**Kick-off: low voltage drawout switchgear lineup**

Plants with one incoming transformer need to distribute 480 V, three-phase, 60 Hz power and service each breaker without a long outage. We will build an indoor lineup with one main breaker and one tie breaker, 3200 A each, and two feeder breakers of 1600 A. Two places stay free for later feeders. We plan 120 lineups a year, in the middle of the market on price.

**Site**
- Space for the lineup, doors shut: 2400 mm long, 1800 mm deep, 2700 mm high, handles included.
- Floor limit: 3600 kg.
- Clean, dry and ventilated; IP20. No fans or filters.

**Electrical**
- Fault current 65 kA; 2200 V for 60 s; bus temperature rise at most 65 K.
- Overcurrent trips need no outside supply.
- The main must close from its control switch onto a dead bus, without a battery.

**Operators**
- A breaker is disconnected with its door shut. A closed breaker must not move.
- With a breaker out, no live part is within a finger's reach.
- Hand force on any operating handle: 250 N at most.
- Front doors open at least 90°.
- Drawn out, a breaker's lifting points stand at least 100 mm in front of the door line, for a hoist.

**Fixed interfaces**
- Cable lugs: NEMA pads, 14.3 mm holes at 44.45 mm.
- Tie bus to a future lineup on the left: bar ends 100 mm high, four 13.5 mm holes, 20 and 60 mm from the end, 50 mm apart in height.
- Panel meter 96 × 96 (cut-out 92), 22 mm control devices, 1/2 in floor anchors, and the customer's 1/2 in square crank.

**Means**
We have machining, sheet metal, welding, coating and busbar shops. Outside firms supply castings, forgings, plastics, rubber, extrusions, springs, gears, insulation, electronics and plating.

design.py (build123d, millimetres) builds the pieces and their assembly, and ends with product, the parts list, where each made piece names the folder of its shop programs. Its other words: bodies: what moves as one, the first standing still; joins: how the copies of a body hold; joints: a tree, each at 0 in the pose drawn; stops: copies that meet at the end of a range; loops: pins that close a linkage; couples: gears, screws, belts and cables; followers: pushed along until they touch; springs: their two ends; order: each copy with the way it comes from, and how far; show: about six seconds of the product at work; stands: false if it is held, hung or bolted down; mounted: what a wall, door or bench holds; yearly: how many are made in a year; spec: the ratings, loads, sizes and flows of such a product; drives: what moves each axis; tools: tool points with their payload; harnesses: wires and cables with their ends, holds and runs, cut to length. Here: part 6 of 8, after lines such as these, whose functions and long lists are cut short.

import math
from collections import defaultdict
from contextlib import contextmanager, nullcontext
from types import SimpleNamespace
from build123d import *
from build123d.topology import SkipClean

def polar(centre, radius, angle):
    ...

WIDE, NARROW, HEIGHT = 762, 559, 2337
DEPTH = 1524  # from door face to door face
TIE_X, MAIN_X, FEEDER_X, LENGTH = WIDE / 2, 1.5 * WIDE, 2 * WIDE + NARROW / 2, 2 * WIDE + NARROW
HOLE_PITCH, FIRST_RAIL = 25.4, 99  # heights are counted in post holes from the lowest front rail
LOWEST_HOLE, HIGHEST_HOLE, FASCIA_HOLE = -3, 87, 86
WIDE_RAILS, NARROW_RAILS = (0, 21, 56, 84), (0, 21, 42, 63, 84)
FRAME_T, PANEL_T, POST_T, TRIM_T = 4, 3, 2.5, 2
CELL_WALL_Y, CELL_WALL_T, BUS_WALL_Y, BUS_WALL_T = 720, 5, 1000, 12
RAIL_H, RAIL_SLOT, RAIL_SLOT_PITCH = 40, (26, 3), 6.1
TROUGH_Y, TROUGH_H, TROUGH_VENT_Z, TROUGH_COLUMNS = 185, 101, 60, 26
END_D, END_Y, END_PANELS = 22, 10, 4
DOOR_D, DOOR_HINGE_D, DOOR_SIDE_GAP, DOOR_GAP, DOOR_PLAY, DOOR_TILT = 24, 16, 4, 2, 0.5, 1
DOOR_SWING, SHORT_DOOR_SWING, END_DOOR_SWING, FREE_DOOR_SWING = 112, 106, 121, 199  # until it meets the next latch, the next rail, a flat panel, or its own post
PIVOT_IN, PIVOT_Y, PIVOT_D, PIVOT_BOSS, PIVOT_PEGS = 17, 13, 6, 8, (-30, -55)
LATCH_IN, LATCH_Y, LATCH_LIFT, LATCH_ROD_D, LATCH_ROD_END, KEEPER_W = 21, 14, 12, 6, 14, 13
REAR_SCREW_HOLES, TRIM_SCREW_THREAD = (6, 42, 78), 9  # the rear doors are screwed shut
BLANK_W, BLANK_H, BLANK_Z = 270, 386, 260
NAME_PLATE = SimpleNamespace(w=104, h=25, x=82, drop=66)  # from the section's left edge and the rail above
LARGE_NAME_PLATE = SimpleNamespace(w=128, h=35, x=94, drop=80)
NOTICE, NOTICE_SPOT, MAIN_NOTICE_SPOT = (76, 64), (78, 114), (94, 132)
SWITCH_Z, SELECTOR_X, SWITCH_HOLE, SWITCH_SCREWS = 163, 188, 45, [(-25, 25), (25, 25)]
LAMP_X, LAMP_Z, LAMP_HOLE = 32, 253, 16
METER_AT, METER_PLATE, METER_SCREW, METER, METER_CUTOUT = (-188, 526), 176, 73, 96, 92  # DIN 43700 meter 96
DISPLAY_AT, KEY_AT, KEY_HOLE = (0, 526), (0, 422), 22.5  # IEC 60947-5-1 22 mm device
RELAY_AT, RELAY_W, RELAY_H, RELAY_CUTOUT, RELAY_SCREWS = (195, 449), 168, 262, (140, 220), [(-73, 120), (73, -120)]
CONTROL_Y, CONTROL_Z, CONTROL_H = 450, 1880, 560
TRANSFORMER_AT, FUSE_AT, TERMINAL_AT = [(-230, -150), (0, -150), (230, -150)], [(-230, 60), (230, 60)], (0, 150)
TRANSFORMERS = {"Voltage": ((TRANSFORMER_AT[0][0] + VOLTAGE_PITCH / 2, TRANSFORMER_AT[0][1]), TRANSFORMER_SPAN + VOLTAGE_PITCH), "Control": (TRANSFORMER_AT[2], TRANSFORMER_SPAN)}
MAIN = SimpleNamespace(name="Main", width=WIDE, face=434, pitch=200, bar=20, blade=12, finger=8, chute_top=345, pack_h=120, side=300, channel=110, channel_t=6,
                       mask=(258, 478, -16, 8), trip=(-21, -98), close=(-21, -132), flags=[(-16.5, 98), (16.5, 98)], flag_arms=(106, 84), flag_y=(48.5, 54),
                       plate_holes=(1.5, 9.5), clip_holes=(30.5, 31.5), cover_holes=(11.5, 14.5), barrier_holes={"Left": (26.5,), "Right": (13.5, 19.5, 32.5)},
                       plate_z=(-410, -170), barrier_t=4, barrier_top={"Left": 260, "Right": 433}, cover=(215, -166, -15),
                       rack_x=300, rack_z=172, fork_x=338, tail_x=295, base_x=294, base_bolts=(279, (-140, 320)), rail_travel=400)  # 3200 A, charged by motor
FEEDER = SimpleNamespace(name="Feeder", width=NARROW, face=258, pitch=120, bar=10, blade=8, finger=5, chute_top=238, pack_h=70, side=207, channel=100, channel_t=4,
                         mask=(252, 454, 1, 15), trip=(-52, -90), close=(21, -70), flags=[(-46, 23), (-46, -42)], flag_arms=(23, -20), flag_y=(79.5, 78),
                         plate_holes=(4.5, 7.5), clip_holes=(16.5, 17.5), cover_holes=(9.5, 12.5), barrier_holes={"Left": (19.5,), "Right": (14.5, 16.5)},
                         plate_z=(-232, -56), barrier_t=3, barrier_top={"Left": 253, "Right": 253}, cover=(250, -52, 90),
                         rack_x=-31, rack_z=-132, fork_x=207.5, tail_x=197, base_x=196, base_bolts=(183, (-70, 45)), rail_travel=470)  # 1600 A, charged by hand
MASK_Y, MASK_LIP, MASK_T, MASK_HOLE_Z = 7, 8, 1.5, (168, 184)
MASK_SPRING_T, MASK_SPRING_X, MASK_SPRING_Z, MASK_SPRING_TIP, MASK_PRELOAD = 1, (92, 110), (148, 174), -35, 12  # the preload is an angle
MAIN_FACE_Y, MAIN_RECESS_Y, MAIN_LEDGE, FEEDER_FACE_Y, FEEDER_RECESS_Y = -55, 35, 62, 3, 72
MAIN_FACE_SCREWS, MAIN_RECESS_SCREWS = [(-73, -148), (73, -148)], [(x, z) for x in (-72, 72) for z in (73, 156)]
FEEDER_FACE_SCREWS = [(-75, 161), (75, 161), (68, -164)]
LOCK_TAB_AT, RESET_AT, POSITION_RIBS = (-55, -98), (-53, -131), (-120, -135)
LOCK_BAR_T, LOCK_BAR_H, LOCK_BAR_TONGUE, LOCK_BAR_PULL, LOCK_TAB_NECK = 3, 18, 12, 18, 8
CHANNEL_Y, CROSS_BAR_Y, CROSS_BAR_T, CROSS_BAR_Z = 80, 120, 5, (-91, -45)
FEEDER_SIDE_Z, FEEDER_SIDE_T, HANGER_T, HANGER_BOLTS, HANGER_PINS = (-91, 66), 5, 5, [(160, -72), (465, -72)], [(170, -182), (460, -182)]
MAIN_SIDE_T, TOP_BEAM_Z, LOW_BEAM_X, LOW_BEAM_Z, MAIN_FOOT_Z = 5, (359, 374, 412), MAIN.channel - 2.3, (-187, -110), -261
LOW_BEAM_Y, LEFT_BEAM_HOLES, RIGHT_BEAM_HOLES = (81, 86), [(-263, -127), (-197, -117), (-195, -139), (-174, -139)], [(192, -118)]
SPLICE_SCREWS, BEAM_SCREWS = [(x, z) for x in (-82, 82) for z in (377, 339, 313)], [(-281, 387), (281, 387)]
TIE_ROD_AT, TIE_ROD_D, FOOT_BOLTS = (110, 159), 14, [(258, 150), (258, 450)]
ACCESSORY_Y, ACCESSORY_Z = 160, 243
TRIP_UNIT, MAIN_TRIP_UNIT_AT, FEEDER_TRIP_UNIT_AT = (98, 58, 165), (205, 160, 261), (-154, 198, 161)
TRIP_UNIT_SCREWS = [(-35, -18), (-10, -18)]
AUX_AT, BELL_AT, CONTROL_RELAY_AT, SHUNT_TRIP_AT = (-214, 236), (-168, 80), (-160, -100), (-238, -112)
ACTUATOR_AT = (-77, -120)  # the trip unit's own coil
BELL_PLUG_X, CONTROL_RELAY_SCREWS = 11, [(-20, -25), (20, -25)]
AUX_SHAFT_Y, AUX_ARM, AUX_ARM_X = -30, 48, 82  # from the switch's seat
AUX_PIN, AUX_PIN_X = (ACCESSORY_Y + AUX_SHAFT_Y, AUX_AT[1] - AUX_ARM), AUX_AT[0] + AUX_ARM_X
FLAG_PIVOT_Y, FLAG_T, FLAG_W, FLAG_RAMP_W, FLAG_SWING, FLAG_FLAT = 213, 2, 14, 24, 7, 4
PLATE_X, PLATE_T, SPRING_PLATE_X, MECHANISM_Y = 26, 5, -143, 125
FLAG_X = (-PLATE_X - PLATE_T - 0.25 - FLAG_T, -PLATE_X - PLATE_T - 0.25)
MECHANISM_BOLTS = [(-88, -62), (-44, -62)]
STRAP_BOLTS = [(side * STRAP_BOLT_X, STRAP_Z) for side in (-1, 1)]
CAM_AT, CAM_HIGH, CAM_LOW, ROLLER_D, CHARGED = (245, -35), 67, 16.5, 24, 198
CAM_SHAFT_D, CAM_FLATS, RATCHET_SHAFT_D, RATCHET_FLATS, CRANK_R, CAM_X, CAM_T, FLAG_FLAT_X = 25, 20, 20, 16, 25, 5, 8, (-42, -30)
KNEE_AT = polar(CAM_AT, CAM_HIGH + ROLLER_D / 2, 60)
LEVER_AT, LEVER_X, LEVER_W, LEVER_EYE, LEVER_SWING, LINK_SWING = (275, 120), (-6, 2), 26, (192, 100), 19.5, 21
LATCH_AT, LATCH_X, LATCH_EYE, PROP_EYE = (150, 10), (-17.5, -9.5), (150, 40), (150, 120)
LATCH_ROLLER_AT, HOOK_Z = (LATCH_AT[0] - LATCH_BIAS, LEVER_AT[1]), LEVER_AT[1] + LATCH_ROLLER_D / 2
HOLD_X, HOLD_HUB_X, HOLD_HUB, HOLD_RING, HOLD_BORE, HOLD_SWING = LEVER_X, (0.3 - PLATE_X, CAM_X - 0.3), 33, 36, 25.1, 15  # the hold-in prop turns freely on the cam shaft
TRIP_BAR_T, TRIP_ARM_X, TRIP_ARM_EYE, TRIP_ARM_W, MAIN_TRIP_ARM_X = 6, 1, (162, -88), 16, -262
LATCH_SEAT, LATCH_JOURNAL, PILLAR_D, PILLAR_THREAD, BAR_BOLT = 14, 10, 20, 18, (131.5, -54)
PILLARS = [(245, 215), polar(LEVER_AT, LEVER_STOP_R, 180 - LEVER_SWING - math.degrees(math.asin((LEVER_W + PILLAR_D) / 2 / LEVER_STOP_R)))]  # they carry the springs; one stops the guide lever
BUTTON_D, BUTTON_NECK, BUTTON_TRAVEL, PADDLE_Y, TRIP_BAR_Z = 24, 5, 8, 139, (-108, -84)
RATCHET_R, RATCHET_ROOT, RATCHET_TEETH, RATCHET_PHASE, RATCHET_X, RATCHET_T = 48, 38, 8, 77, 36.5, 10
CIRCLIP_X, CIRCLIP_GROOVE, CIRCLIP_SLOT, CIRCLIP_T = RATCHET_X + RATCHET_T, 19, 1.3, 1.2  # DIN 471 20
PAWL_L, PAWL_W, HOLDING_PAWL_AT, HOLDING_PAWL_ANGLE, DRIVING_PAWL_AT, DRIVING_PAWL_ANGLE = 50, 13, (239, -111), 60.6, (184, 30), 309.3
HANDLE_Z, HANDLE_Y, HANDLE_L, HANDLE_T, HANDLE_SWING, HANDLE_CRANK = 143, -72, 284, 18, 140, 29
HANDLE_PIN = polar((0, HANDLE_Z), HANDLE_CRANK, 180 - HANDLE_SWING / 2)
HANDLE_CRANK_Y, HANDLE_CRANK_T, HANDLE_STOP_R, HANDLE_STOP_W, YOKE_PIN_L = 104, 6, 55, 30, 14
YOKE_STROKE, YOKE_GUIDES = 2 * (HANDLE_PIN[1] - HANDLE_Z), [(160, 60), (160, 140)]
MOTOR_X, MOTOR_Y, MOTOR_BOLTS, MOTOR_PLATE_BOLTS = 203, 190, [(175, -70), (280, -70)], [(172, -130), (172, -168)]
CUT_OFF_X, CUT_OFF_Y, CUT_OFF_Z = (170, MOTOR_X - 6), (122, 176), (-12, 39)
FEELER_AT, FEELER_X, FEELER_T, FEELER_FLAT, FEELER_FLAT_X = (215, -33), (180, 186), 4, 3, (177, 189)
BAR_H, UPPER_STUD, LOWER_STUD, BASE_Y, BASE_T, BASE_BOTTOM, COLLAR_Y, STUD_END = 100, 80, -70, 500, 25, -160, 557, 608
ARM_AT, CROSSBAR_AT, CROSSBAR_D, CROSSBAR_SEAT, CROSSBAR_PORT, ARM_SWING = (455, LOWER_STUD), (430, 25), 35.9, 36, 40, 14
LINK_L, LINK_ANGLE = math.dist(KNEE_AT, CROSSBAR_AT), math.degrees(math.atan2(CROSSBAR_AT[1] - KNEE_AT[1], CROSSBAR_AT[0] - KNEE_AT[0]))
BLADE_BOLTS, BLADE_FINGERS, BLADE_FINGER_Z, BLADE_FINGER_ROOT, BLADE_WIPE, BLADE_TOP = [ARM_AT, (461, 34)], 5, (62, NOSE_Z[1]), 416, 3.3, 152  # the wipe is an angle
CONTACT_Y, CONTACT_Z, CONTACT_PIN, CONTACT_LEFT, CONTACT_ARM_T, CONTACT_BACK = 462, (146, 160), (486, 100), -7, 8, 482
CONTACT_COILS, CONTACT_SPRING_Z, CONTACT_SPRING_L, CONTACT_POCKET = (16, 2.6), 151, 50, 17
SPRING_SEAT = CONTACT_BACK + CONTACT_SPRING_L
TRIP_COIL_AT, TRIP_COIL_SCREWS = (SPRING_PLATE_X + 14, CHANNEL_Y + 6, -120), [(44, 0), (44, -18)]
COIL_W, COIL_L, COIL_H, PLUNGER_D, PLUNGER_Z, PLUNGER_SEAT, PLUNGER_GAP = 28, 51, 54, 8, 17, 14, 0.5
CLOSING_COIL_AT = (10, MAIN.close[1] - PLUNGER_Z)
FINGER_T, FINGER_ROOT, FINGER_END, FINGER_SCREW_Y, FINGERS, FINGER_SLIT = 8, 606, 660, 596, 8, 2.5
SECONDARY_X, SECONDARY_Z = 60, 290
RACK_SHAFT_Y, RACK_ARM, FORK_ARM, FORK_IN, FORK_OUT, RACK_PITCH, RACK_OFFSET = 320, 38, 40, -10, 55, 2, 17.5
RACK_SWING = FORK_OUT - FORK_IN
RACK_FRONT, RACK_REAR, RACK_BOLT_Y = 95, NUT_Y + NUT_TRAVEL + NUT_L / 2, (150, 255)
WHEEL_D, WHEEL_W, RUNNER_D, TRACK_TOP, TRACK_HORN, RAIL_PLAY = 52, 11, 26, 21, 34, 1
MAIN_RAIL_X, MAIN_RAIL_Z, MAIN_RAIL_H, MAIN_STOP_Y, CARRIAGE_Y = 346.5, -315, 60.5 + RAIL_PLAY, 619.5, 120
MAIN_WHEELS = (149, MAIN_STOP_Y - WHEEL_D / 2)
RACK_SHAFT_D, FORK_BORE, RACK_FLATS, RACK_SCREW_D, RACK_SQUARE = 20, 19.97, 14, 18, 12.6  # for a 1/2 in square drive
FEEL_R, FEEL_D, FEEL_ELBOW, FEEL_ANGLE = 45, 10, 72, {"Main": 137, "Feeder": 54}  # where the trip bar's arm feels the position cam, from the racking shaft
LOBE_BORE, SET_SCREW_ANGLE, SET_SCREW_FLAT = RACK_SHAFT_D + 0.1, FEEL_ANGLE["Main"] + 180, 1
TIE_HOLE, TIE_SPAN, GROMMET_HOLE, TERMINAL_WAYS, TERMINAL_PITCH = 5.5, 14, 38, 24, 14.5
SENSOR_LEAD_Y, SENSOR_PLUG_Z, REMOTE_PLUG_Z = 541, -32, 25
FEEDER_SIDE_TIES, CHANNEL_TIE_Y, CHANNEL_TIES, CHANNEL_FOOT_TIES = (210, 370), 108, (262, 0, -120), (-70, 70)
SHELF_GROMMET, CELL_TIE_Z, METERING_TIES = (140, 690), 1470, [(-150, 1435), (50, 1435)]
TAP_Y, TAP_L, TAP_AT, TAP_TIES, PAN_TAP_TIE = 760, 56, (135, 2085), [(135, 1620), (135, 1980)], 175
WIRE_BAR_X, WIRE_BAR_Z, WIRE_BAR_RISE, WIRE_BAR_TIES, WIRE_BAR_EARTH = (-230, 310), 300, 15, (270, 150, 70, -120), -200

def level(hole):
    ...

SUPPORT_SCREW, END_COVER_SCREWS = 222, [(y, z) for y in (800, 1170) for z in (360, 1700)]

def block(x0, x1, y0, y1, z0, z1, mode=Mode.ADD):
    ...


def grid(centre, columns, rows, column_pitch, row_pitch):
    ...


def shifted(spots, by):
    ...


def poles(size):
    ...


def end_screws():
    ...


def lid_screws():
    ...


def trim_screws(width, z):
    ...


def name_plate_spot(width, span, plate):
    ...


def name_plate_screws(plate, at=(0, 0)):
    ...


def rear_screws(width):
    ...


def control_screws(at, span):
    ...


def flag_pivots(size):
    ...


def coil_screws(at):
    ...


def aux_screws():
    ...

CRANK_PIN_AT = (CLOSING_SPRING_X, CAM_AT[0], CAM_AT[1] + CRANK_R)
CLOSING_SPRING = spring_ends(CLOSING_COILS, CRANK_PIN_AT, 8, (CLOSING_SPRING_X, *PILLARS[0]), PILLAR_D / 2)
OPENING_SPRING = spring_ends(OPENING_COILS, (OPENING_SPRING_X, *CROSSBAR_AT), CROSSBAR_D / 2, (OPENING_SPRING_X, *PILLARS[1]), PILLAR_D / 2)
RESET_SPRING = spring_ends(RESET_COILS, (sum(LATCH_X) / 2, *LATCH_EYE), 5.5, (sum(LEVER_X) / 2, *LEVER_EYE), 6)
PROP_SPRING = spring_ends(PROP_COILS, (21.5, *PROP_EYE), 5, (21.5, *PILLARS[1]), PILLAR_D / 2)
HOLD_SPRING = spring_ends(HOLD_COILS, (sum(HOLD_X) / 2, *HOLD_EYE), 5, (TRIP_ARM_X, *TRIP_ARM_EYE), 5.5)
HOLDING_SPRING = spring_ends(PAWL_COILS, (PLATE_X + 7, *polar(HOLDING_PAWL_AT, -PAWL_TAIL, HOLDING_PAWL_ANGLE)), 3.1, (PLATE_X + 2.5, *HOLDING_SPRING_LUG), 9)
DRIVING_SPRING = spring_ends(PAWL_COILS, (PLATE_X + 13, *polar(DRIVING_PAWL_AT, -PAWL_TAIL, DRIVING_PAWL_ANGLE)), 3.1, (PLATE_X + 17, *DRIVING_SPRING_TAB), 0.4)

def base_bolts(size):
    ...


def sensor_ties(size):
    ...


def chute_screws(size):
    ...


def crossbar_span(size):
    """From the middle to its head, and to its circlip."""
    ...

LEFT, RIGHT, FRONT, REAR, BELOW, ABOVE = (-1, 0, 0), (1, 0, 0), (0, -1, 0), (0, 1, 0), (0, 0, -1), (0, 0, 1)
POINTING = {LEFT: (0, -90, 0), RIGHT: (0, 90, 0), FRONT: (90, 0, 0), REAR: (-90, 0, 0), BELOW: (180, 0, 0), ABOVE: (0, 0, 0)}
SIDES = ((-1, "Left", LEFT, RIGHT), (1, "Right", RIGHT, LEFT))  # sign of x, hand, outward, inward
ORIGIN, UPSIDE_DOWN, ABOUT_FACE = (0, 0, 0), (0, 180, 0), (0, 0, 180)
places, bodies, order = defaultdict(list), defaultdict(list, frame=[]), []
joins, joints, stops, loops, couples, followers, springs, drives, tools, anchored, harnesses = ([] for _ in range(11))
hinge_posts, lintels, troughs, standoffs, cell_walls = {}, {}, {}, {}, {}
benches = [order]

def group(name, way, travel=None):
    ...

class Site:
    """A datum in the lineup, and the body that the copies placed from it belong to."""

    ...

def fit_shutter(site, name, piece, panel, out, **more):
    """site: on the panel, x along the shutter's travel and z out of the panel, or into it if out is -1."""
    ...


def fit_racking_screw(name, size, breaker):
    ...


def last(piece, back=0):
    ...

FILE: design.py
def heading(p, q):
    """The way from one point of a breaker's side view to another."""
    return tuple(Vector(0, q[0] - p[0], q[1] - p[1]).normalized())


def fit_racking_shaft(name, size, breaker, crank):
    """A feeder's shaft comes up from below with the two hangers that it turns in."""
    shaft, inner = crank.at((0, RACK_SHAFT_Y, size.rack_z - RACK_ARM)), FEEDER.side - FEEDER_SIDE_T
    lobe = shaft.at((MAIN_TRIP_ARM_X if size is MAIN else TRIP_ARM_X, 0, 0), (FEEL_ANGLE[size.name], 0, 0))
    if size is MAIN:
        lobe.put("Main position cam", way=[(0, -10, 0), (15, *polar((0, 0), 100, -FEEL_ANGLE["Main"])), (0, *polar((0, 0), 400, -FEEL_ANGLE["Main"]))])
    with group(name + " racking shaft", RIGHT if size is MAIN else [(0, *polar((0, 0), -7.5, 90 + RACK_SWING / 2)), (0, 0, -300)]):
        rod = shaft.put(size.name + " racking shaft", way=ABOVE, turn=(-FORK_IN, 0, 0))
        hub = shaft.put("Racking spacer", way=RIGHT, turn=ABOUT_FACE, weld=rod) if size is MAIN else rod
        shaft.put("Racking lever", (size.rack_x + (31 if size is MAIN else -37), 0, 0), RIGHT, weld=hub)
        if size is FEEDER:
            lobe.put("Feeder position cam", way=RIGHT, weld=rod)
            for side, out in ((-1, LEFT), (1, RIGHT)):
                hanger = breaker.put("Hanger", (min(side * inner, side * (inner - HANGER_T)), 0, 0), out)
                breaker.drive("Hanger pin", out, side * inner, HANGER_PINS, press=hanger)
    if size is MAIN:
        lobe.drive("Set screw", FRONT, SET_SCREW_FLAT - RACK_SHAFT_D / 2 - 10, [(0, 0)], 20)


def fit_buttons(name, size, breaker):
    for kind, spot in (("trip", size.trip), ("close", size.close)):
        push = breaker.joint(f"{name} {kind} button", "slide", (spot[0], CHANNEL_Y, spot[1]), REAR, [0, BUTTON_TRAVEL], holds_by="hand")
        knob = push.drive(f"{size.name} {kind} button", FRONT, PADDLE_Y, [spot])[0]
        clip = push.put("E clip", (spot[0], CHANNEL_Y + size.channel_t, spot[1]), LEFT, 12, POINTING[REAR])
        push.stop(0, clip, last(size.name + " channel"))
        push.stop(BUTTON_TRAVEL, knob, last("Locked shutter" if size is FEEDER and kind == "trip" else size.name + " channel"))


def fit_coil(name, kind, breaker, at, newtons, way, travel=None):
    coil, axis = breaker.at(at), (0, 0, PLUNGER_Z)
    slide = coil.joint(f"{name} {kind.lower()} plunger", "slide", axis, REAR, [0, BUTTON_TRAVEL + PLUNGER_GAP])
    parts = [coil.put(kind + " coil", way=way, travel=travel), slide.put(kind + " plunger", axis)]
    drives.append({"joint": slide.body, "by": parts, "rated": newtons, "peak": 1.5 * newtons, "speed": 500, "brake": False})


def fit_feeder_frame(name, breaker):
    left = breaker.put("Left feeder side", way=ABOVE)
    right = breaker.put("Right feeder side", way=RIGHT, weld=left)
    channel = breaker.put("Feeder channel", way=FRONT, weld=[left, right])
    breaker.drive("Handle bush", FRONT, CHANNEL_Y, [(0, HANDLE_Z)], press=channel)
    handle = breaker.joint(name + " handle", "hinge", (0, CHANNEL_Y, HANDLE_Z), FRONT, [0, HANDLE_SWING], holds_by="hand")
    with group(name + " handle shaft", REAR):
        shaft = handle.put("Handle shaft", (0, 0, HANDLE_Z), ABOVE)
        crank = handle.put("Handle crank", (0, 0, HANDLE_Z), REAR, turn=(0, HANDLE_SWING / 2 - 90, 0), weld=shaft)
        handle.drive("Yoke pin", REAR, HANDLE_CRANK_Y, [HANDLE_PIN], press=crank)
    handle.stop(0, crank, channel)
    handle.stop(HANDLE_SWING, crank, channel)
    port = breaker.at((FEEDER.rack_x - RACK_OFFSET, CHANNEL_Y, FEEDER.rack_z), (-90, 0, 0))
    fit_shutter(port, name + " shutter", "Locked shutter", channel, -1, after={name + " trip button": BUTTON_TRAVEL})
    return handle


def fit_main_frame(name, breaker):
    channel = breaker.put("Main channel", way=ABOVE)
    breaker.put("Main cross bar", way=REAR, weld=channel)
    plates = [breaker.put(hand + " main side", way=out, weld=channel) for _, hand, out, _ in SIDES]
    breaker.put("Accessory bar", way=ABOVE, weld=plates)
    breaker.put("Alarm bracket", way=FRONT, weld=plates[0])
    breaker.put("Ground shoe", way=REAR, solder=plates[1])
    breaker.put("Main racking bracket", (MAIN.rack_x, 0, MAIN.rack_z), RIGHT)
    breaker.drive("Bolt M6x12", LEFT, MAIN.side - MAIN_SIDE_T, [(y, MAIN.rack_z) for y in RACK_BOLT_Y], 30)
    fit_racking_screw(name, MAIN, breaker)
    lock = breaker.joint(name + " interlock", "hinge", (0, *TIE_ROD_AT), RIGHT, [0, 28]).at((0, *TIE_ROD_AT))
    levers = [lock.put("Interlock fork", (AUX_PIN_X + 0.2, 0, 0), FRONT), lock.put("Racking blocker", way=FRONT)]
    lock.drive("Tie rod", LEFT, MAIN.side - 0.3, [(0, 0)], 650, weld=levers)
    breaker.put("Splice plate", (0, CHANNEL_Y + 6, 0), ABOVE)
    breaker.put("Top beam", way=FRONT)
    breaker.drive("Countersunk screw", FRONT, CHANNEL_Y, SPLICE_SCREWS + BEAM_SCREWS)
    for side, hand, out, _ in SIDES:
        breaker.put(hand + " carriage", way=BELOW)
        breaker.drive("Bolt M10x12", ABOVE, MAIN_FOOT_Z + 5, [(side * x, y) for x, y in FOOT_BOLTS], 30)
        breaker.drive("Wheel", out, side * 326, [(y, MAIN_RAIL_Z + 4 + WHEEL_D / 2) for y in MAIN_WHEELS])
    for kind, (x, z), newtons in (("Closing", CLOSING_COIL_AT, 120), ("Trip", ACTUATOR_AT, 80)):
        fit_coil(name, kind, breaker, (x, CHANNEL_Y + 6, z), newtons, REAR)
        breaker.drive("Screw M4x12", FRONT, CHANNEL_Y, coil_screws((x, z)))
    breaker.put("Motor plate", way=REAR)
    breaker.drive("Bolt M8x12", REAR, CHANNEL_Y + 12, MOTOR_PLATE_BOLTS)


def fit_pawl(name, carrier, plate, face, at, angle, spring, ends):
    pawl = carrier.joint(name, "hinge", (face + PAWL_W / 2, *at), RIGHT, [-25, 5])
    catch = pawl.put("Pawl", (face + 0.2, *at), RIGHT, turn=(angle, 0, 0))
    carrier.drive("Pawl pin", RIGHT, face, [at], stake=plate)
    pawl.spring(spring, ends, carrier, RIGHT)
    return catch


def fit_flags(name, size, breaker, shaft):
    for kind, pivot, axis, way in zip(("spring", "contact"), flag_pivots(size)[::-1], (RIGHT, LEFT), ([(0, -45, 0), (0, 0, 400)], [(-5, 0, 0), (0, -500, 0)] if size is MAIN else LEFT)):
        breaker.joint(f"{name} {kind} flag", "hinge", (FLAG_X[0], *pivot), axis, [0, FLAG_SWING + 0.5]).put(f"{size.name} {kind} flag", way=way, travel=40)
    breaker.drive("Flag screw", LEFT, FLAG_X[0] - 0.25, flag_pivots(size), 30)
    followers.append({"joint": name + " spring flag", "between": [last(size.name + " spring flag"), shaft], "toward": 1})


def fit_mechanism(name, size, breaker, arms, handle):
    """The cam drives the link's rollers up along the guide lever and closes the contacts. Tripped, the lever gives way and the link folds, whatever the cam does."""
    outer = PLATE_X + PLATE_T
    cam = breaker.joint(name + " cam", "hinge", (0, *CAM_AT), RIGHT, after={name + " close button": BUTTON_TRAVEL})  # the close latch bars it only when charged
    lever = breaker.joint(name + " guide lever", "hinge", (0, *LEVER_AT), LEFT, [0, LEVER_SWING], after={name + " trip button": BUTTON_TRAVEL})
    rod = arms.joint(name + " drive link", "hinge", (0, *CROSSBAR_AT), LEFT, [0, LINK_SWING], holds_by="load", after={name + " trip button": BUTTON_TRAVEL, lever.body: LEVER_SWING})
    trip = breaker.joint(name + " trip latch", "hinge", (0, *LATCH_AT), RIGHT, [0, 5.5])
    close = breaker.joint(name + " close latch", "hinge", (23, *LATCH_AT), RIGHT, [0, 7])
    hold = breaker.joint(name + " prop", "hinge", (sum(HOLD_X) / 2, *CAM_AT), LEFT, [0, HOLD_SWING])

    bar = breaker.put("Mechanism bar", way=ABOVE)
    middle = breaker.put("Middle plate", (-outer, 0, 0), REAR, weld=bar)
    left = breaker.put("Spring plate", (SPRING_PLATE_X, 0, 0), LEFT, weld=bar)
    for piece, at in zip(("Spring pillar", "Short pillar"), PILLARS):
        breaker.put(piece, (0, *at), RIGHT, weld=[middle, left])
    if size is FEEDER:
        breaker.put("Racking bracket", (size.rack_x, 0, size.rack_z), BELOW, turn=UPSIDE_DOWN, weld=middle)
    breaker.drive("Crank bush", LEFT, SPRING_PLATE_X - PLATE_T, [CAM_AT], press=left)
    axle = cam.at((0, *CAM_AT))
    with group(name + " cam shaft", LEFT):
        shaft = axle.put(size.name + " cam shaft", way=ABOVE)
        disc = axle.put("Spring crank", way=LEFT, weld=shaft)
        axle.drive("Crank pin", LEFT, -164, [(0, CRANK_R)], press=disc)
    with group(name + " trip latch", [(6, 0, 0), (0, 0, -70), (0, 15, 0), (0, 0, -400)] if size is MAIN else RIGHT):
        latch = trip.put("Trip latch", way=ABOVE)
        trip.put("Trip shaft", (0, *LATCH_AT), LEFT, press=latch)
        trip.put(size.name + " trip bar", way=FRONT, weld=latch)
    stay = hold.put("Hold-in prop", (0, *CAM_AT), RIGHT)
    hold.spring("Hold-in spring", HOLD_SPRING, trip, RIGHT)
    hold.stop(0, stay, bar)
    with group(name + " guide lever", RIGHT):
        guide = lever.put("Guide lever", way=ABOVE)
        lever.put("Lever shaft", (0, *LEVER_AT), LEFT, press=guide)
        nose = lever.drive("Latch roller", LEFT, LEVER_X[0], [LATCH_ROLLER_AT])[0]
    lobe = axle.put("Cam", way=RIGHT, press=shaft)
    axle.put("Closing dog", way=RIGHT, press=shaft)
    with group(name + " drive link", REAR):
        strut = rod.put(size.name + " drive link", (0, *KNEE_AT), ABOVE, turn=(LINK_ANGLE, 0, 0))
        wheel = rod.put("Cam roller", (0, *KNEE_AT), FRONT)
        runner = rod.put("Guide roller", (0, *KNEE_AT), FRONT)
        rod.put("Roller pin", (0, *KNEE_AT), LEFT, press=strut)
    lever.held_by(nose, latch)
    trip.spring("Reset spring", RESET_SPRING, lever, RIGHT)
    close.put("Close latch", way=RIGHT)
    close.spring("Prop spring", PROP_SPRING, breaker, RIGHT)
    with group(name + " mechanism plate", RIGHT):
        right = breaker.put("Mechanism plate", (PLATE_X, 0, 0), ABOVE)
        breaker.drive("Ratchet bush", RIGHT, PLATE_X + 10, [CAM_AT], press=right)
        if size is FEEDER:
            holding = fit_pawl(name + " holding pawl", breaker, right, outer, HOLDING_PAWL_AT, HOLDING_PAWL_ANGLE, "Holding pawl spring", HOLDING_SPRING)
    breaker.drive("Bolt M8x16", RIGHT, outer, PILLARS)
    breaker.drive("Bolt M6x12", RIGHT, outer, [BAR_BOLT])
    followers.append({"joint": arms.body, "between": [wheel, lobe], "toward": 1})
    followers.append({"joint": hold.body, "between": [stay, runner], "toward": -1})
    fit_flags(name, size, breaker, shaft)
    if size is FEEDER:
        ratchet = axle.put("Ratchet", (RATCHET_X, 0, 0), RIGHT)
        axle.drive("Circlip", RIGHT, CIRCLIP_X, [(0, 0)])
        cam.held_by(holding, ratchet)
        yoke = breaker.joint(name + " yoke", "slide", (outer, *YOKE_GUIDES[0]), BELOW, [0, YOKE_STROKE])
        with group(name + " yoke", RIGHT):
            slide = yoke.put("Charging yoke", way=ABOVE)
            driving = fit_pawl(name + " driving pawl", yoke, slide, outer + 4.3, DRIVING_PAWL_AT, DRIVING_PAWL_ANGLE, "Driving pawl spring", DRIVING_SPRING)
        breaker.drive("Guide screw", RIGHT, outer + 5, YOKE_GUIDES)
        followers.extend({"joint": f"{name} {kind} pawl", "between": [catch, ratchet], "toward": 1} for kind, catch in (("holding", holding), ("driving", driving)))
        loops.append({"between": [yoke.body, handle.body], "type": "slot", "at": breaker.point((HANDLE_PIN[0], 114, HANDLE_PIN[1])), "axis": REAR, "along": RIGHT})
    else:
        breaker.joint(name + " lock", "slide", (LOCK_TAB_AT[0], CHANNEL_Y, LOCK_TAB_AT[1]), FRONT, [0, LOCK_BAR_PULL], holds_by="hand").put("Lock bar", way=BELOW)
    breaker.spring("Closing spring", CLOSING_SPRING[::-1], cam, REAR, pin=CRANK_PIN_AT)
    return rod

def fit_poles(name, size, breaker, arms):
    """The pole base with its studs, contacts and finger clusters."""
    half = size.bar / 2
    with group(name + " poles", REAR):
        studs = [breaker.put(f"{size.name} {row} stud", (x, 0, z), None if k or row == "lower" else ABOVE)
                 for k, x in enumerate(poles(size)) for row, z in (("upper", 0), ("lower", LOWER_STUD))]
        breaker.put(size.name + " pole base", way=REAR, overmould=studs)
        for x in poles(size):
            pole = breaker.at((x, 0, 0))
            pole.drive("Contact spring", FRONT, SPRING_SEAT, [(0, CONTACT_SPRING_Z)])
            pole.put(size.name + " fixed contact", way=FRONT)
            pole.drive("Contact bolt", RIGHT, half + CONTACT_ARM_T, [CONTACT_PIN], 28)
            with group(f"{name} arm {x // size.pitch + 2}", FRONT):
                blade = arms.put(size.name + " tapped blade", (x - half, 0, 0), LEFT)
                arms.put(size.name + " arcing contact", (x, 0, 0), RIGHT, solder=blade)
            arms.put(size.name + " contact blade", (x + half, 0, 0), FRONT)
            arms.drive(size.name + " blade bolt", RIGHT, x + half + size.blade, BLADE_BOLTS, size.bar + size.blade + 20)
            pole.put(size.name + " sensor", (0, BASE_Y + BASE_T, LOWER_STUD), REAR)
            for z in (UPPER_STUD, LOWER_STUD):
                pole.put("Tapped finger comb", (-half, 0, z), REAR, turn=UPSIDE_DOWN)
                pole.put("Finger comb", (half, 0, z), REAR)
                pole.drive(size.name + " finger screw", RIGHT, half + FINGER_T, [(FINGER_SCREW_Y, z)], 46)
    breaker.drive("Bolt M8x35", REAR, BASE_Y + BASE_T, base_bolts(size) + STRAP_BOLTS)


def fit_trip_unit(breaker, at, bracket_t):
    unit = breaker.at(at)
    unit.put("Trip unit", way=FRONT)
    unit.drive("Screw M4x12", REAR, bracket_t, TRIP_UNIT_SCREWS, 14)


def fit_main_accessories(name, breaker):
    back = CHANNEL_Y + 6
    case = breaker.put("Charging motor", (MOTOR_X, 0, 0), [(23, 0, 0), (0, -400, 0)])
    output = Site(breaker.datum, name + " cam").put("Motor output", (MOTOR_X, *CAM_AT))
    breaker.put("Cut-off switch", way=FRONT)
    feeler = breaker.joint(name + " cut-off", "hinge", (sum(FEELER_X) / 2, *FEELER_AT), RIGHT, [0, 5]).put("Cut-off feeler")
    followers.append({"joint": name + " cut-off", "between": [feeler, last("Main cam shaft")], "toward": 1})
    breaker.drive("Bolt M8x20", LEFT, CUT_OFF_X[1] - 2, MOTOR_BOLTS)
    drives.append({"joint": name + " cam", "by": [case, output], "rated": 50, "peak": 100, "speed": 48, "brake": False})
    fit_coil(name, "Shunt", breaker, (SHUNT_TRIP_AT[0], back, SHUNT_TRIP_AT[1]), 60, ABOVE, 60)
    breaker.drive("Screw M4x12", FRONT, LOW_BEAM_Y[0], coil_screws(SHUNT_TRIP_AT))
    relay = breaker.at((CONTROL_RELAY_AT[0], back, CONTROL_RELAY_AT[1]))
    relay.put("Control relay", way=ABOVE, travel=60)
    relay.drive("Screw M4x12", FRONT, -MAIN_SIDE_T, CONTROL_RELAY_SCREWS)
    alarm = breaker.at((BELL_AT[0], 140, BELL_AT[1]))
    alarm.put("Bell alarm", way=FRONT)
    alarm.drive("Screw M4x12", REAR, 2, grid((-10, 76 - BELL_AT[1]), 2, 1, 30, 0), 20)
    switch = breaker.at((AUX_AT[0], ACCESSORY_Y, AUX_AT[1]))
    switch.put("Auxiliary switch", way=FRONT)
    switch.joint(name + " auxiliary crank", "hinge", (AUX_ARM_X, AUX_SHAFT_Y, 0), LEFT, [0, 20]).put("Auxiliary crank")
    breaker.drive("Screw M4x12", REAR, ACCESSORY_Y + 5, aux_screws(), 20)
    fit_trip_unit(breaker, MAIN_TRIP_UNIT_AT, 5)
    crank = Site(breaker.datum, name + " auxiliary crank")
    rod = crank.joint(name + " auxiliary link", "hinge", (AUX_PIN_X + 7, *AUX_PIN), RIGHT, [0, 20])
    rod.put("Auxiliary link", (AUX_PIN_X + 4.7, 0, 0), heading(AUX_PIN, CROSSBAR_AT), 600)
    crank.drive("Link screw", RIGHT, AUX_PIN_X + 10, [AUX_PIN], 22)
    loops.append({"between": [rod.body, name + " contacts"], "at": breaker.point((AUX_PIN_X + 7, *CROSSBAR_AT)), "axis": RIGHT})
    loops.append({"between": [name + " interlock", crank.body], "type": "slot", "at": breaker.point((AUX_PIN_X + 2, *AUX_PIN)), "axis": RIGHT, "along": heading(TIE_ROD_AT, AUX_PIN)})


def fit_face(name, size, breaker):
    stroke = CHANNEL_Y - MASK_Y - MASK_LIP
    trim = breaker.joint(name + " mask", "slide", (0, MASK_Y, 0), REAR, [0, stroke])
    leaf, leg = breaker.put("Mask spring", way=FRONT), sum(MASK_SPRING_X) / 2
    springs.append({"copy": leaf, "from": [breaker.body, breaker.point((leg, CHANNEL_Y, MASK_SPRING_Z[1]))], "to": [trim.body, breaker.point((leg, MASK_Y + MASK_T, MASK_SPRING_TIP))]})
    with group(name + " escutcheon", FRONT):
        face = breaker.put(size.name + " escutcheon", way=FRONT)
        if size is MAIN:
            breaker.put("Face plate", (0, MAIN_FACE_Y, 0), FRONT)
            breaker.drive("Face screw", FRONT, MAIN_FACE_Y - 1.5, MAIN_FACE_SCREWS)
        plate = trim.put(size.name + " mask", (0, MASK_Y, 0), REAR)
    if size is MAIN:
        breaker.drive("Screw M5x50", FRONT, MAIN_RECESS_Y, MAIN_RECESS_SCREWS)
        lock = Site(breaker.datum, name + " lock")
        lock.stop(0, lock.put("Lock tab", (LOCK_TAB_AT[0], MAIN_FACE_Y, LOCK_TAB_AT[1]), FRONT, glue=last("Lock bar")), last("Face plate"))
        lock.stop(LOCK_BAR_PULL, last("Lock bar"), last("Main channel"))
    else:
        breaker.drive("Face screw", REAR, CHANNEL_Y + FEEDER.channel_t, FEEDER_FACE_SCREWS, 20)
    trim.stop(0, plate, face)
    trim.stop(stroke, plate, last(size.name + " channel"))


def fit_breaker(name, size, breaker):
    shaft_at = (RACK_SHAFT_Y, size.rack_z - RACK_ARM)
    crank = breaker.joint(name + " crank", "hinge", (0, *shaft_at), LEFT, [0, RACK_SWING])
    arms = breaker.joint(name + " contacts", "hinge", (0, *ARM_AT), RIGHT, [0, ARM_SWING])
    if size is MAIN:
        fit_main_frame(name, breaker)
    handle = fit_feeder_frame(name, breaker) if size is FEEDER else None
    fit_buttons(name, size, breaker)
    with group(name + " mechanism", [(0, 190, 0), (10, 0, 0), (0, 600, 0)] if size is MAIN else [(0, 36, 0), (0, 0, 10), (0, 30, 0), (0, 0, 500)]):
        fit_mechanism(name, size, breaker, arms, handle)
        if size is FEEDER:
            fit_racking_screw(name, size, breaker)
    breaker.drive("Bolt M8x20", REAR, MECHANISM_Y + 12, MECHANISM_BOLTS, 30)
    fit_racking_shaft(name, size, breaker, crank)
    if size is MAIN:
        crank.put("Racking spacer", (0, *shaft_at), LEFT)
        fit_main_accessories(name, breaker)
    else:
        for side, _, out, _ in SIDES:
            breaker.drive("Bolt M8x12", out, side * FEEDER.side, HANGER_BOLTS)
        fit_coil(name, "Trip", breaker, TRIP_COIL_AT, 80, FRONT)
        breaker.drive("Screw M4x12", LEFT, SPRING_PLATE_X - PLATE_T, shifted(TRIP_COIL_SCREWS, TRIP_COIL_AT[1:]), 30)
        fit_trip_unit(breaker, FEEDER_TRIP_UNIT_AT, FEEDER_SIDE_T)
    for side, _, out, _ in SIDES:
        crank.put("Racking fork", (min(side * size.fork_x, side * (size.fork_x + 8)), *shaft_at), out, turn=(-FORK_IN, 0, 0), press=last(size.name + " racking shaft"))
    fit_poles(name, size, breaker, arms)
    bar = arms.put(size.name + " crossbar", (0, *CROSSBAR_AT), RIGHT)
    arms.drive("Crossbar clip", LEFT, -crossbar_span(size), [CROSSBAR_AT], 15)
    followers.append({"joint": name + " contact flag", "between": [last(size.name + " contact flag"), bar], "toward": 1})
    arms.spring("Opening spring", OPENING_SPRING, breaker, [(0, -14, -21), (0, 0, -50), (0, 45, 0), (0, 0, -400)] if size is MAIN else [(0, 28, 42), (0, 0, 400)])
    for phase, pole in zip("ABC", poles(size)):
        with group(f"{name} chute {phase}", ABOVE):
            housing = breaker.put(size.name + " arc chute", (pole, 0, 0), ABOVE)
            breaker.put(size.name + " splitter pack", (pole, 0, 0), BELOW, glue=housing)  # wedged and cemented between its walls
    breaker.drive("Chute screw", REAR, BASE_Y + BASE_T, chute_screws(size))
    if size is MAIN:
        breaker.put("Secondary plug", (SECONDARY_X, BASE_Y + BASE_T, SECONDARY_Z), REAR)
        breaker.drive("Bolt M6x35", FRONT, BASE_Y, [(SECONDARY_X, SECONDARY_Z)])
        wire_main_breaker(name, breaker)
    else:
        wire_feeder_breaker(name, breaker)
    fit_face(name, size, breaker)
    if handle:
        grip = handle.put("Handle", (0, 0, HANDLE_Z), FRONT)
        handle.drive("Handle pin", RIGHT, -25, [(-20, HANDLE_Z)], press=[grip, last("Handle shaft")])
    arms.stop(0, last(size.name + " arcing contact"), last(size.name + " fixed contact"))  # the contact is sprung, and the cam's dwell ends the stroke
    arms.stop(ARM_SWING, last(size.name + " contact blade"), last(size.name + " pole base"))


def fit_switch(door, name, case, knob, x, span):
    switch = door.at((x, 0, SWITCH_Z))
    switch.put(case, way=FRONT)
    switch.joint(name, "hinge", ORIGIN, REAR, span).put(knob)
    switch.drive("Screw M4x12", FRONT, -6, SWITCH_SCREWS)


def fit_instruments(name, door, leaf):
    door.drive("Screw M4x12", REAR, PANEL_T + WIRE_BAR_RISE, [(WIRE_BAR_EARTH, WIRE_BAR_Z)])
    fit_switch(door, name + " control switch", "Control switch", "Pistol grip", 0, [-45, 45])
    door.put("Green lamp", (-LAMP_X, 0, LAMP_Z), FRONT, snap=leaf)
    door.put("Red lamp", (LAMP_X, 0, LAMP_Z), FRONT, snap=leaf)
    if name == "tie":
        return fit_switch(door, "tie selector", "Selector switch", "Selector knob", -SELECTOR_X, [-45, 45])
    fit_switch(door, "main lockout", "Lockout switch", "Oval handle", SELECTOR_X, [0, 45])
    door.drive("Hole plug", FRONT, 0, shifted([*SWITCH_SCREWS, (0, 0), (0, -30)], (-SELECTOR_X, SWITCH_Z)), snap=leaf)
    meter, display, relay, key = (door.at((x, 0, z)) for x, z in (METER_AT, DISPLAY_AT, RELAY_AT, KEY_AT))
    meter.put("Meter plate", way=FRONT)
    meter.drive("Screw M6x12", FRONT, -2, grid((0, 0), 2, 2, 2 * METER_SCREW, 2 * METER_SCREW))
    case = meter.put("Power meter", (0, -2, 0), FRONT)
    meter.put("Meter screen", (0, -15, 4))
    meter.put("Meter retainer", (0, -2, 0), REAR, snap=case)
    display.put("Trip display", way=FRONT)
    display.put("Trip display face", (0, -24, 0))
    display.drive("Screw M4x12", REAR, PANEL_T, grid((0, 0), 2, 1, 80, 0))
    relay.put("Relay case", way=FRONT)
    relay.put("Relay movement")
    relay.put("Relay glass")
    relay.drive("Screw M6x12", FRONT, -8, RELAY_SCREWS)
    hasp = key.put("Maintenance switch", way=FRONT, snap=leaf)
    key.put("Switch tag", (0, 0, 28), FRONT, glue=leaf)
    lock = key.at((-19, -19, -39.9))
    lock.put("Padlock shackle", way=RIGHT, travel=60, linked=hasp)
    benches[-1][-1]["turn"] = {"at": lock.point((0, 0, -12)), "axis": REAR, "angle": 90}
    lock.put("Padlock body", way=BELOW, travel=30)


def door_swing(name, hinge_x):
    return FREE_DOOR_SWING if hinge_x < TIE_X else END_DOOR_SWING if hinge_x > FEEDER_X or "rear" in name else SHORT_DOOR_SWING if name in ("main", "main upper") else DOOR_SWING


def fit_rear_door(name, section, width, piece):
    """It goes in foot first, and opens only when its screws are out."""
    site, height, pivot = section.at((0, 0, level(LOWEST_HOLE))), (HIGHEST_HOLE - LOWEST_HOLE) * HOLE_PITCH, width / 2 - PIVOT_IN
    undone = {f"{name} screw {k + 1}": 360 * (TRIM_SCREW_THREAD + 1) for k in range(len(REAR_SCREW_HOLES))}
    door = site.joint(name + " door", "hinge", (pivot, PIVOT_Y, height / 2), ABOVE, [0, door_swing(name, site.point((pivot, 0, 0))[0])], after=undone)
    with group(name + " door", site.way([(0, 0, 7), (0, -400, 0)])):
        leaf = door.put(piece, way=ABOVE)
        door.put("Pivot hinge", (pivot, PIVOT_Y, RAIL_H / 2 + DOOR_GAP + PANEL_T), ABOVE, 30, press=leaf)
    benches[-1][-1]["turn"] = {"at": site.point((pivot, PIVOT_Y - PIVOT_BOSS / 2, RAIL_H / 2)), "axis": site.way(RIGHT), "angle": DOOR_TILT}
    site.drive("Hinge pin", ABOVE, height + RAIL_H / 2, [(pivot, PIVOT_Y)], rests=lintels[name])
    for (screw, turn), (x, z) in zip(undone.items(), rear_screws(width)):
        site.joint(screw, "screw", (x, 0, z), FRONT, [0, turn], pitch=1, comes_out=True).drive("Fascia screw", FRONT, 0, [(x, z)])


def fit_door(name, section, width, piece, low, high):
    """The origin is the middle of the rail below; the pins of the pivot plates go through the door's flanges into the rails."""
    span, site = high - low, section.at((0, 0, level(low)))
    height, pivot, latch_x = span * HOLE_PITCH, width / 2 - PIVOT_IN, LATCH_IN - width / 2
    swing = door_swing(name, site.point((pivot, 0, 0))[0])
    door = site.joint(name + " door", "hinge", (pivot, PIVOT_Y, height / 2), ABOVE, [0, swing], after={name + " latch": LATCH_LIFT})
    latch = door.joint(name + " latch", "slide", (latch_x, 0, height / 2), ABOVE, [0, LATCH_LIFT], holds_by="hand")
    plate = LARGE_NAME_PLATE if piece == "Main door" else NAME_PLATE
    inside = RAIL_H / 2 + DOOR_GAP + PANEL_T
    with group(name + " door", site.way([(0, 0, 7), (0, -400, 0)])):
        leaf = door.put(piece, way=ABOVE)
        if "upper" in name:
            door.put("Wire bar", (0, 0, WIRE_BAR_Z), REAR, weld=leaf)
        if piece == "Spare door":
            door.put("Blank plate", (0, 0, BLANK_Z), FRONT, weld=leaf)  # spot welded
        door.put("Pivot hinge", (pivot, PIVOT_Y, inside), ABOVE, 30, press=leaf)
        case = door.put("Latch case", (latch_x, 0, height / 2), FRONT, snap=leaf)
        slider = latch.put("Latch slider", (latch_x, 0, height / 2))
        latch.put({21: "Short", 28: "Middle", 35: "Long"}[span] + " latch rod", (latch_x, LATCH_Y, height / 2 + 4), BELOW)
        door.put("Pivot hinge", (pivot, PIVOT_Y, height - inside - DOOR_PLAY), BELOW, 30, (180, 0, 0), press=leaf)
        x, z = name_plate_spot(width, span, plate)
        door.put("Large name plate" if plate is LARGE_NAME_PLATE else "Name plate", (x, 0, z), FRONT)
        door.drive("Screw M3x6", FRONT, -1.5, name_plate_screws(plate, (x, z)))
        if piece == "Feeder door" or name == "main":
            x, drop = MAIN_NOTICE_SPOT if name == "main" else NOTICE_SPOT
            door.put("Notice plate", (x - width / 2, 0, height - drop), FRONT, glue=leaf)
        if name + " mask" in bodies:
            followers.append({"joint": name + " mask", "between": [bodies[name + " mask"][0], leaf], "toward": -1})
        if piece == "Main door":
            port = door.at((MAIN.rack_x + RACK_OFFSET, PANEL_T, MAIN.face + MAIN.rack_z), (-90, 0, -90))
            fit_shutter(port, name + " shutter", "Shutter", leaf, 1)
        if "upper" in name:
            fit_instruments(name.split()[0], door, leaf)
    latch.stop(0, slider, case)
    latch.stop(LATCH_LIFT, slider, case)


def fit_front(section, width, rails, doors):
    """Rails and doors go on in turn, from the floor up; each rail comes down over the pin of the door below."""
    for k, hole in enumerate(rails):
        section.put(("Wide" if width == WIDE else "Narrow") + " rail", (0, 0, level(hole)), [(0, 0, 7), (0, -100, 0)])
        section.drive("Trim screw", FRONT, 0, trim_screws(width, level(hole)))
        if k < len(doors):
            fit_door(doors[k][0], section, width, doors[k][1], hole, rails[k + 1])


def fit_skin(name, x, width, rails, doors):
    section, kind = Site(Location((x, 0, 0))), "Wide" if width == WIDE else "Narrow"
    fit_front(section, width, rails, doors)
    for piece, z, hole in ((" kick plate", 0, LOWEST_HOLE), (" fascia", HEIGHT, FASCIA_HOLE)):
        section.put(kind + piece, (0, 0, z), FRONT)
        section.drive("Fascia screw", FRONT, 0, trim_screws(width, level(hole)))
    fit_rear_door(name + " rear", section.at((0, DEPTH, 0), ABOUT_FACE), width, kind + " rear door")
    lid = section.at((0, TROUGH_Y, HEIGHT + TROUGH_H - PANEL_T))
    lid.put(kind + " trough lid", way=ABOVE)
    lid.drive("Screw M4x12", ABOVE, PANEL_T, lid_screws())


def fit_control(name, x):
    """The main section's pan carries the transformers for the whole lineup."""
    section = Site(Location((x, 0, 0)))
    plate, units = section.at((0, CONTROL_Y, CONTROL_Z)), [("Terminal block", TERMINAL_AT, 380)]
    if name == "main":
        units += [(kind + " transformer", *seat) for kind, seat in TRANSFORMERS.items()] + [("Fuse block", at, 96) for at in FUSE_AT]
    for piece, at, span in units:
        plate.put(piece, (at[0], 0, at[1]), FRONT)
        plate.drive("Bolt M6x12", FRONT, -3, control_screws(at, span))
    section.put("Grommet", (*SHELF_GROMMET, level(WIDE_RAILS[2]) + RAIL_H / 2), [(0, 0, 30), (0, -900, 0)], press=last("Wide shelf", 2 * (name == "tie")))
    if name == "main":
        section.drive("Grommet", FRONT, CONTROL_Y, [(u, TAP_AT[1]) for u, _ in FUSE_AT], press=last("Control pan"))
        section.put("Grommet", (TAP_AT[0], CELL_WALL_Y, TAP_AT[1]), [(0, -60, 0), (0, 0, 110), (0, -900, 0)], turn=POINTING[FRONT], press=last("Main cell wall"))
        wire_taps(section)
        wire_primaries(section)


def fit_ends():
    site = Site(Location())
    for k in range(END_PANELS):
        site.put("End panel", (LENGTH + END_D, 0, (k + 0.5) * HEIGHT / END_PANELS), RIGHT, turn=(0, 0, 90))
    site.drive("End screw", RIGHT, LENGTH + END_D, end_screws())
    site.put("Splice cover", (-TRIM_T, 0, 0), LEFT)
    site.drive("Screw M4x12", LEFT, -TRIM_T, END_COVER_SCREWS)


# ---------------------------------------------------------------- wiring
CONTROL_WIRE, SIGNAL_WIRE, CURRENT_WIRE, EARTH_WIRE = "AWG14 flex 600 V grey", "AWG18 flex 600 V grey", "AWG12 flex 600 V grey", "AWG12 flex green-yellow"
SECONDARY_NETS = "L N CLOSE RED GREEN COM TRIP MAINT DATA P24 AUX1 AUX2"
TERMINAL_GROUPS = {"control": (0, "L N CLOSE RED GREEN COM"), "trip": (6, "TRIP MAINT DATA P24 AUX1 AUX2"), "metering": (12, "IA IB IC IN VA VC"), "neutral": (19, "RESIDUAL IN"), "supply": (22, "L N")}  # first way, nets
NETS = {net: (wire, amps) for nets, wire, amps in (
    ("L N X1", CONTROL_WIRE, 8),
    ("CLOSE PERMIT READY PULSE COIL TRIP SHUNT RUN RED GREEN FAULT AUX1 AUX2 VA VC HA HB HC H1 H2", CONTROL_WIRE, 2),
    ("A B C IA IB IC IN RESIDUAL", CURRENT_WIRE, 5),
    ("SA+ SA- SB+ SB- SC+ SC- BELL+ BELL- COM MAINT DATA P24", SIGNAL_WIRE, 1),
    ("ACT+ ACT-", SIGNAL_WIRE, 2.5),
    ("PE", EARTH_WIRE, 0),
) for net in nets.split()}


class Harness:
    """Wires that are dressed by hand and tied. Each net goes from end to end, in the order in which the ends are given."""

    def __init__(self, name, site, after):
        self.site, self.ends, self.holds, self.runs, self.wires, self.reached = site, {}, {}, [], [], {}
        harnesses.append({"name": name, "after": after, "ends": self.ends, "holds": self.holds, "runs": self.runs, "wires": self.wires})

    def end(self, name, copy, by, at, out, nets, row=RIGHT, pitch=10):
        """Its terminals stand in a row about at; for a ring, row is the axis of its screw."""
        nets = nets.split()
        self.ends[name] = {"on": copy, "by": by, "at": self.site.point(at), "out": out, "row": row, "pins": {}}
        for k, net in enumerate(nets):
            here = (name, str(k + 1), self.site.point(Vector(at) + Vector(row) * pitch * (k - (len(nets) - 1) / 2)))
            if net in self.reached:
                self.wires.append([net, *(f"{end}.{pin}" for end, pin, _ in (self.reached[net], here)), *NETS[net]])
                for end, pin, point in (self.reached[net], here):
                    self.ends[end]["pins"][pin] = point
            self.reached[net] = here
        return name

    def hold(self, at, along, copy=None):
        """A cable tie on a copy; without one, a breakout."""
        name = f"{'tie' if copy else 'fork'} {len(self.holds) + 1}"
        self.holds[name] = {**({"tie": copy} if copy else {}), "at": self.site.point(at), "along": along}
        return name

    def run(self, *stations, free=0):
        """free: the length of a run that flexes; the others are as long as their way."""
        via = []
        for station in stations:
            via += [station, free] if isinstance(station, str) else [self.site.point(station)]
        self.runs.append({"via": via[:-1], "cover": "grey spiral" if free else "ties", "dressed": not free})

    def terminals(self, group, block, out, name=None):
        first, nets = TERMINAL_GROUPS[group]
        x = (first + (len(nets.split()) - TERMINAL_WAYS) / 2) * TERMINAL_PITCH
        return self.end(name or group, block, "screw", (x, CONTROL_Y - 10, CONTROL_Z + TERMINAL_AT[1] + 25 * out[2]), out, nets, pitch=TERMINAL_PITCH)


def wire_sensors(loom, size):
    """Along the lower edge of the pole base; gives the tie at its left."""
    ties = []
    for k, (phase, x, (tie_x, _)) in enumerate(zip("ABC", poles(size), sensor_ties(size))):
        ties.append(loom.hold((tie_x, BASE_Y + BASE_T / 2, BASE_BOTTOM - 5), RIGHT, last(size.name + " pole base")))
        sensor = loom.end("sensor " + phase, last(size.name + " sensor", 2 - k), "lead", (x, SENSOR_LEAD_Y, LOWER_STUD - 72), BELOW, f"S{phase}+ S{phase}-", pitch=5)
        loom.run(sensor, (x, SENSOR_LEAD_Y, BASE_BOTTOM - 12), ties[-1])
    loom.run(*ties[::-1])
    return ties[0]


def trip_unit_terminals(at, z):
    return (at[0] - TRIP_UNIT[0] / 2 - 10, at[1] - TRIP_UNIT[1] + 18, at[2] + z)


def wire_feeder_breaker(name, breaker):
    """Its sensors power the trip unit, and it needs no control supply."""
    loom, x = Harness(name + " breaker", breaker, last("Chute screw")), -FEEDER.side - 5.5
    unit = loom.end("trip unit", last("Trip unit"), "screw", trip_unit_terminals(FEEDER_TRIP_UNIT_AT, SENSOR_PLUG_Z - 7.5), LEFT, "SA+ SA- SB+ SB- SC+ SC- ACT+ ACT-", ABOVE, 5)
    coil = loom.end("trip coil", last("Trip coil"), "lead", (SPRING_PLATE_X, 100, TRIP_COIL_AT[2]), LEFT, "ACT+ ACT-", ABOVE, 5)
    front, rear = (loom.hold((x, y, sum(FEEDER_SIDE_Z) / 2), REAR, last("Left feeder side")) for y in FEEDER_SIDE_TIES)
    fork = loom.hold((x - 4, 158, 25), BELOW)
    loom.run(unit, (-236, 158, 118), (-233, 158, 80), fork, (x - 2, 160, -12), front, rear, (x, 545, -20), (-186, 550, -100), (-186, 540, -172), wire_sensors(loom, FEEDER))
    loom.run(coil, (-190, 100, TRIP_COIL_AT[2]), (x, 112, -95), (x, 140, -25), fork)
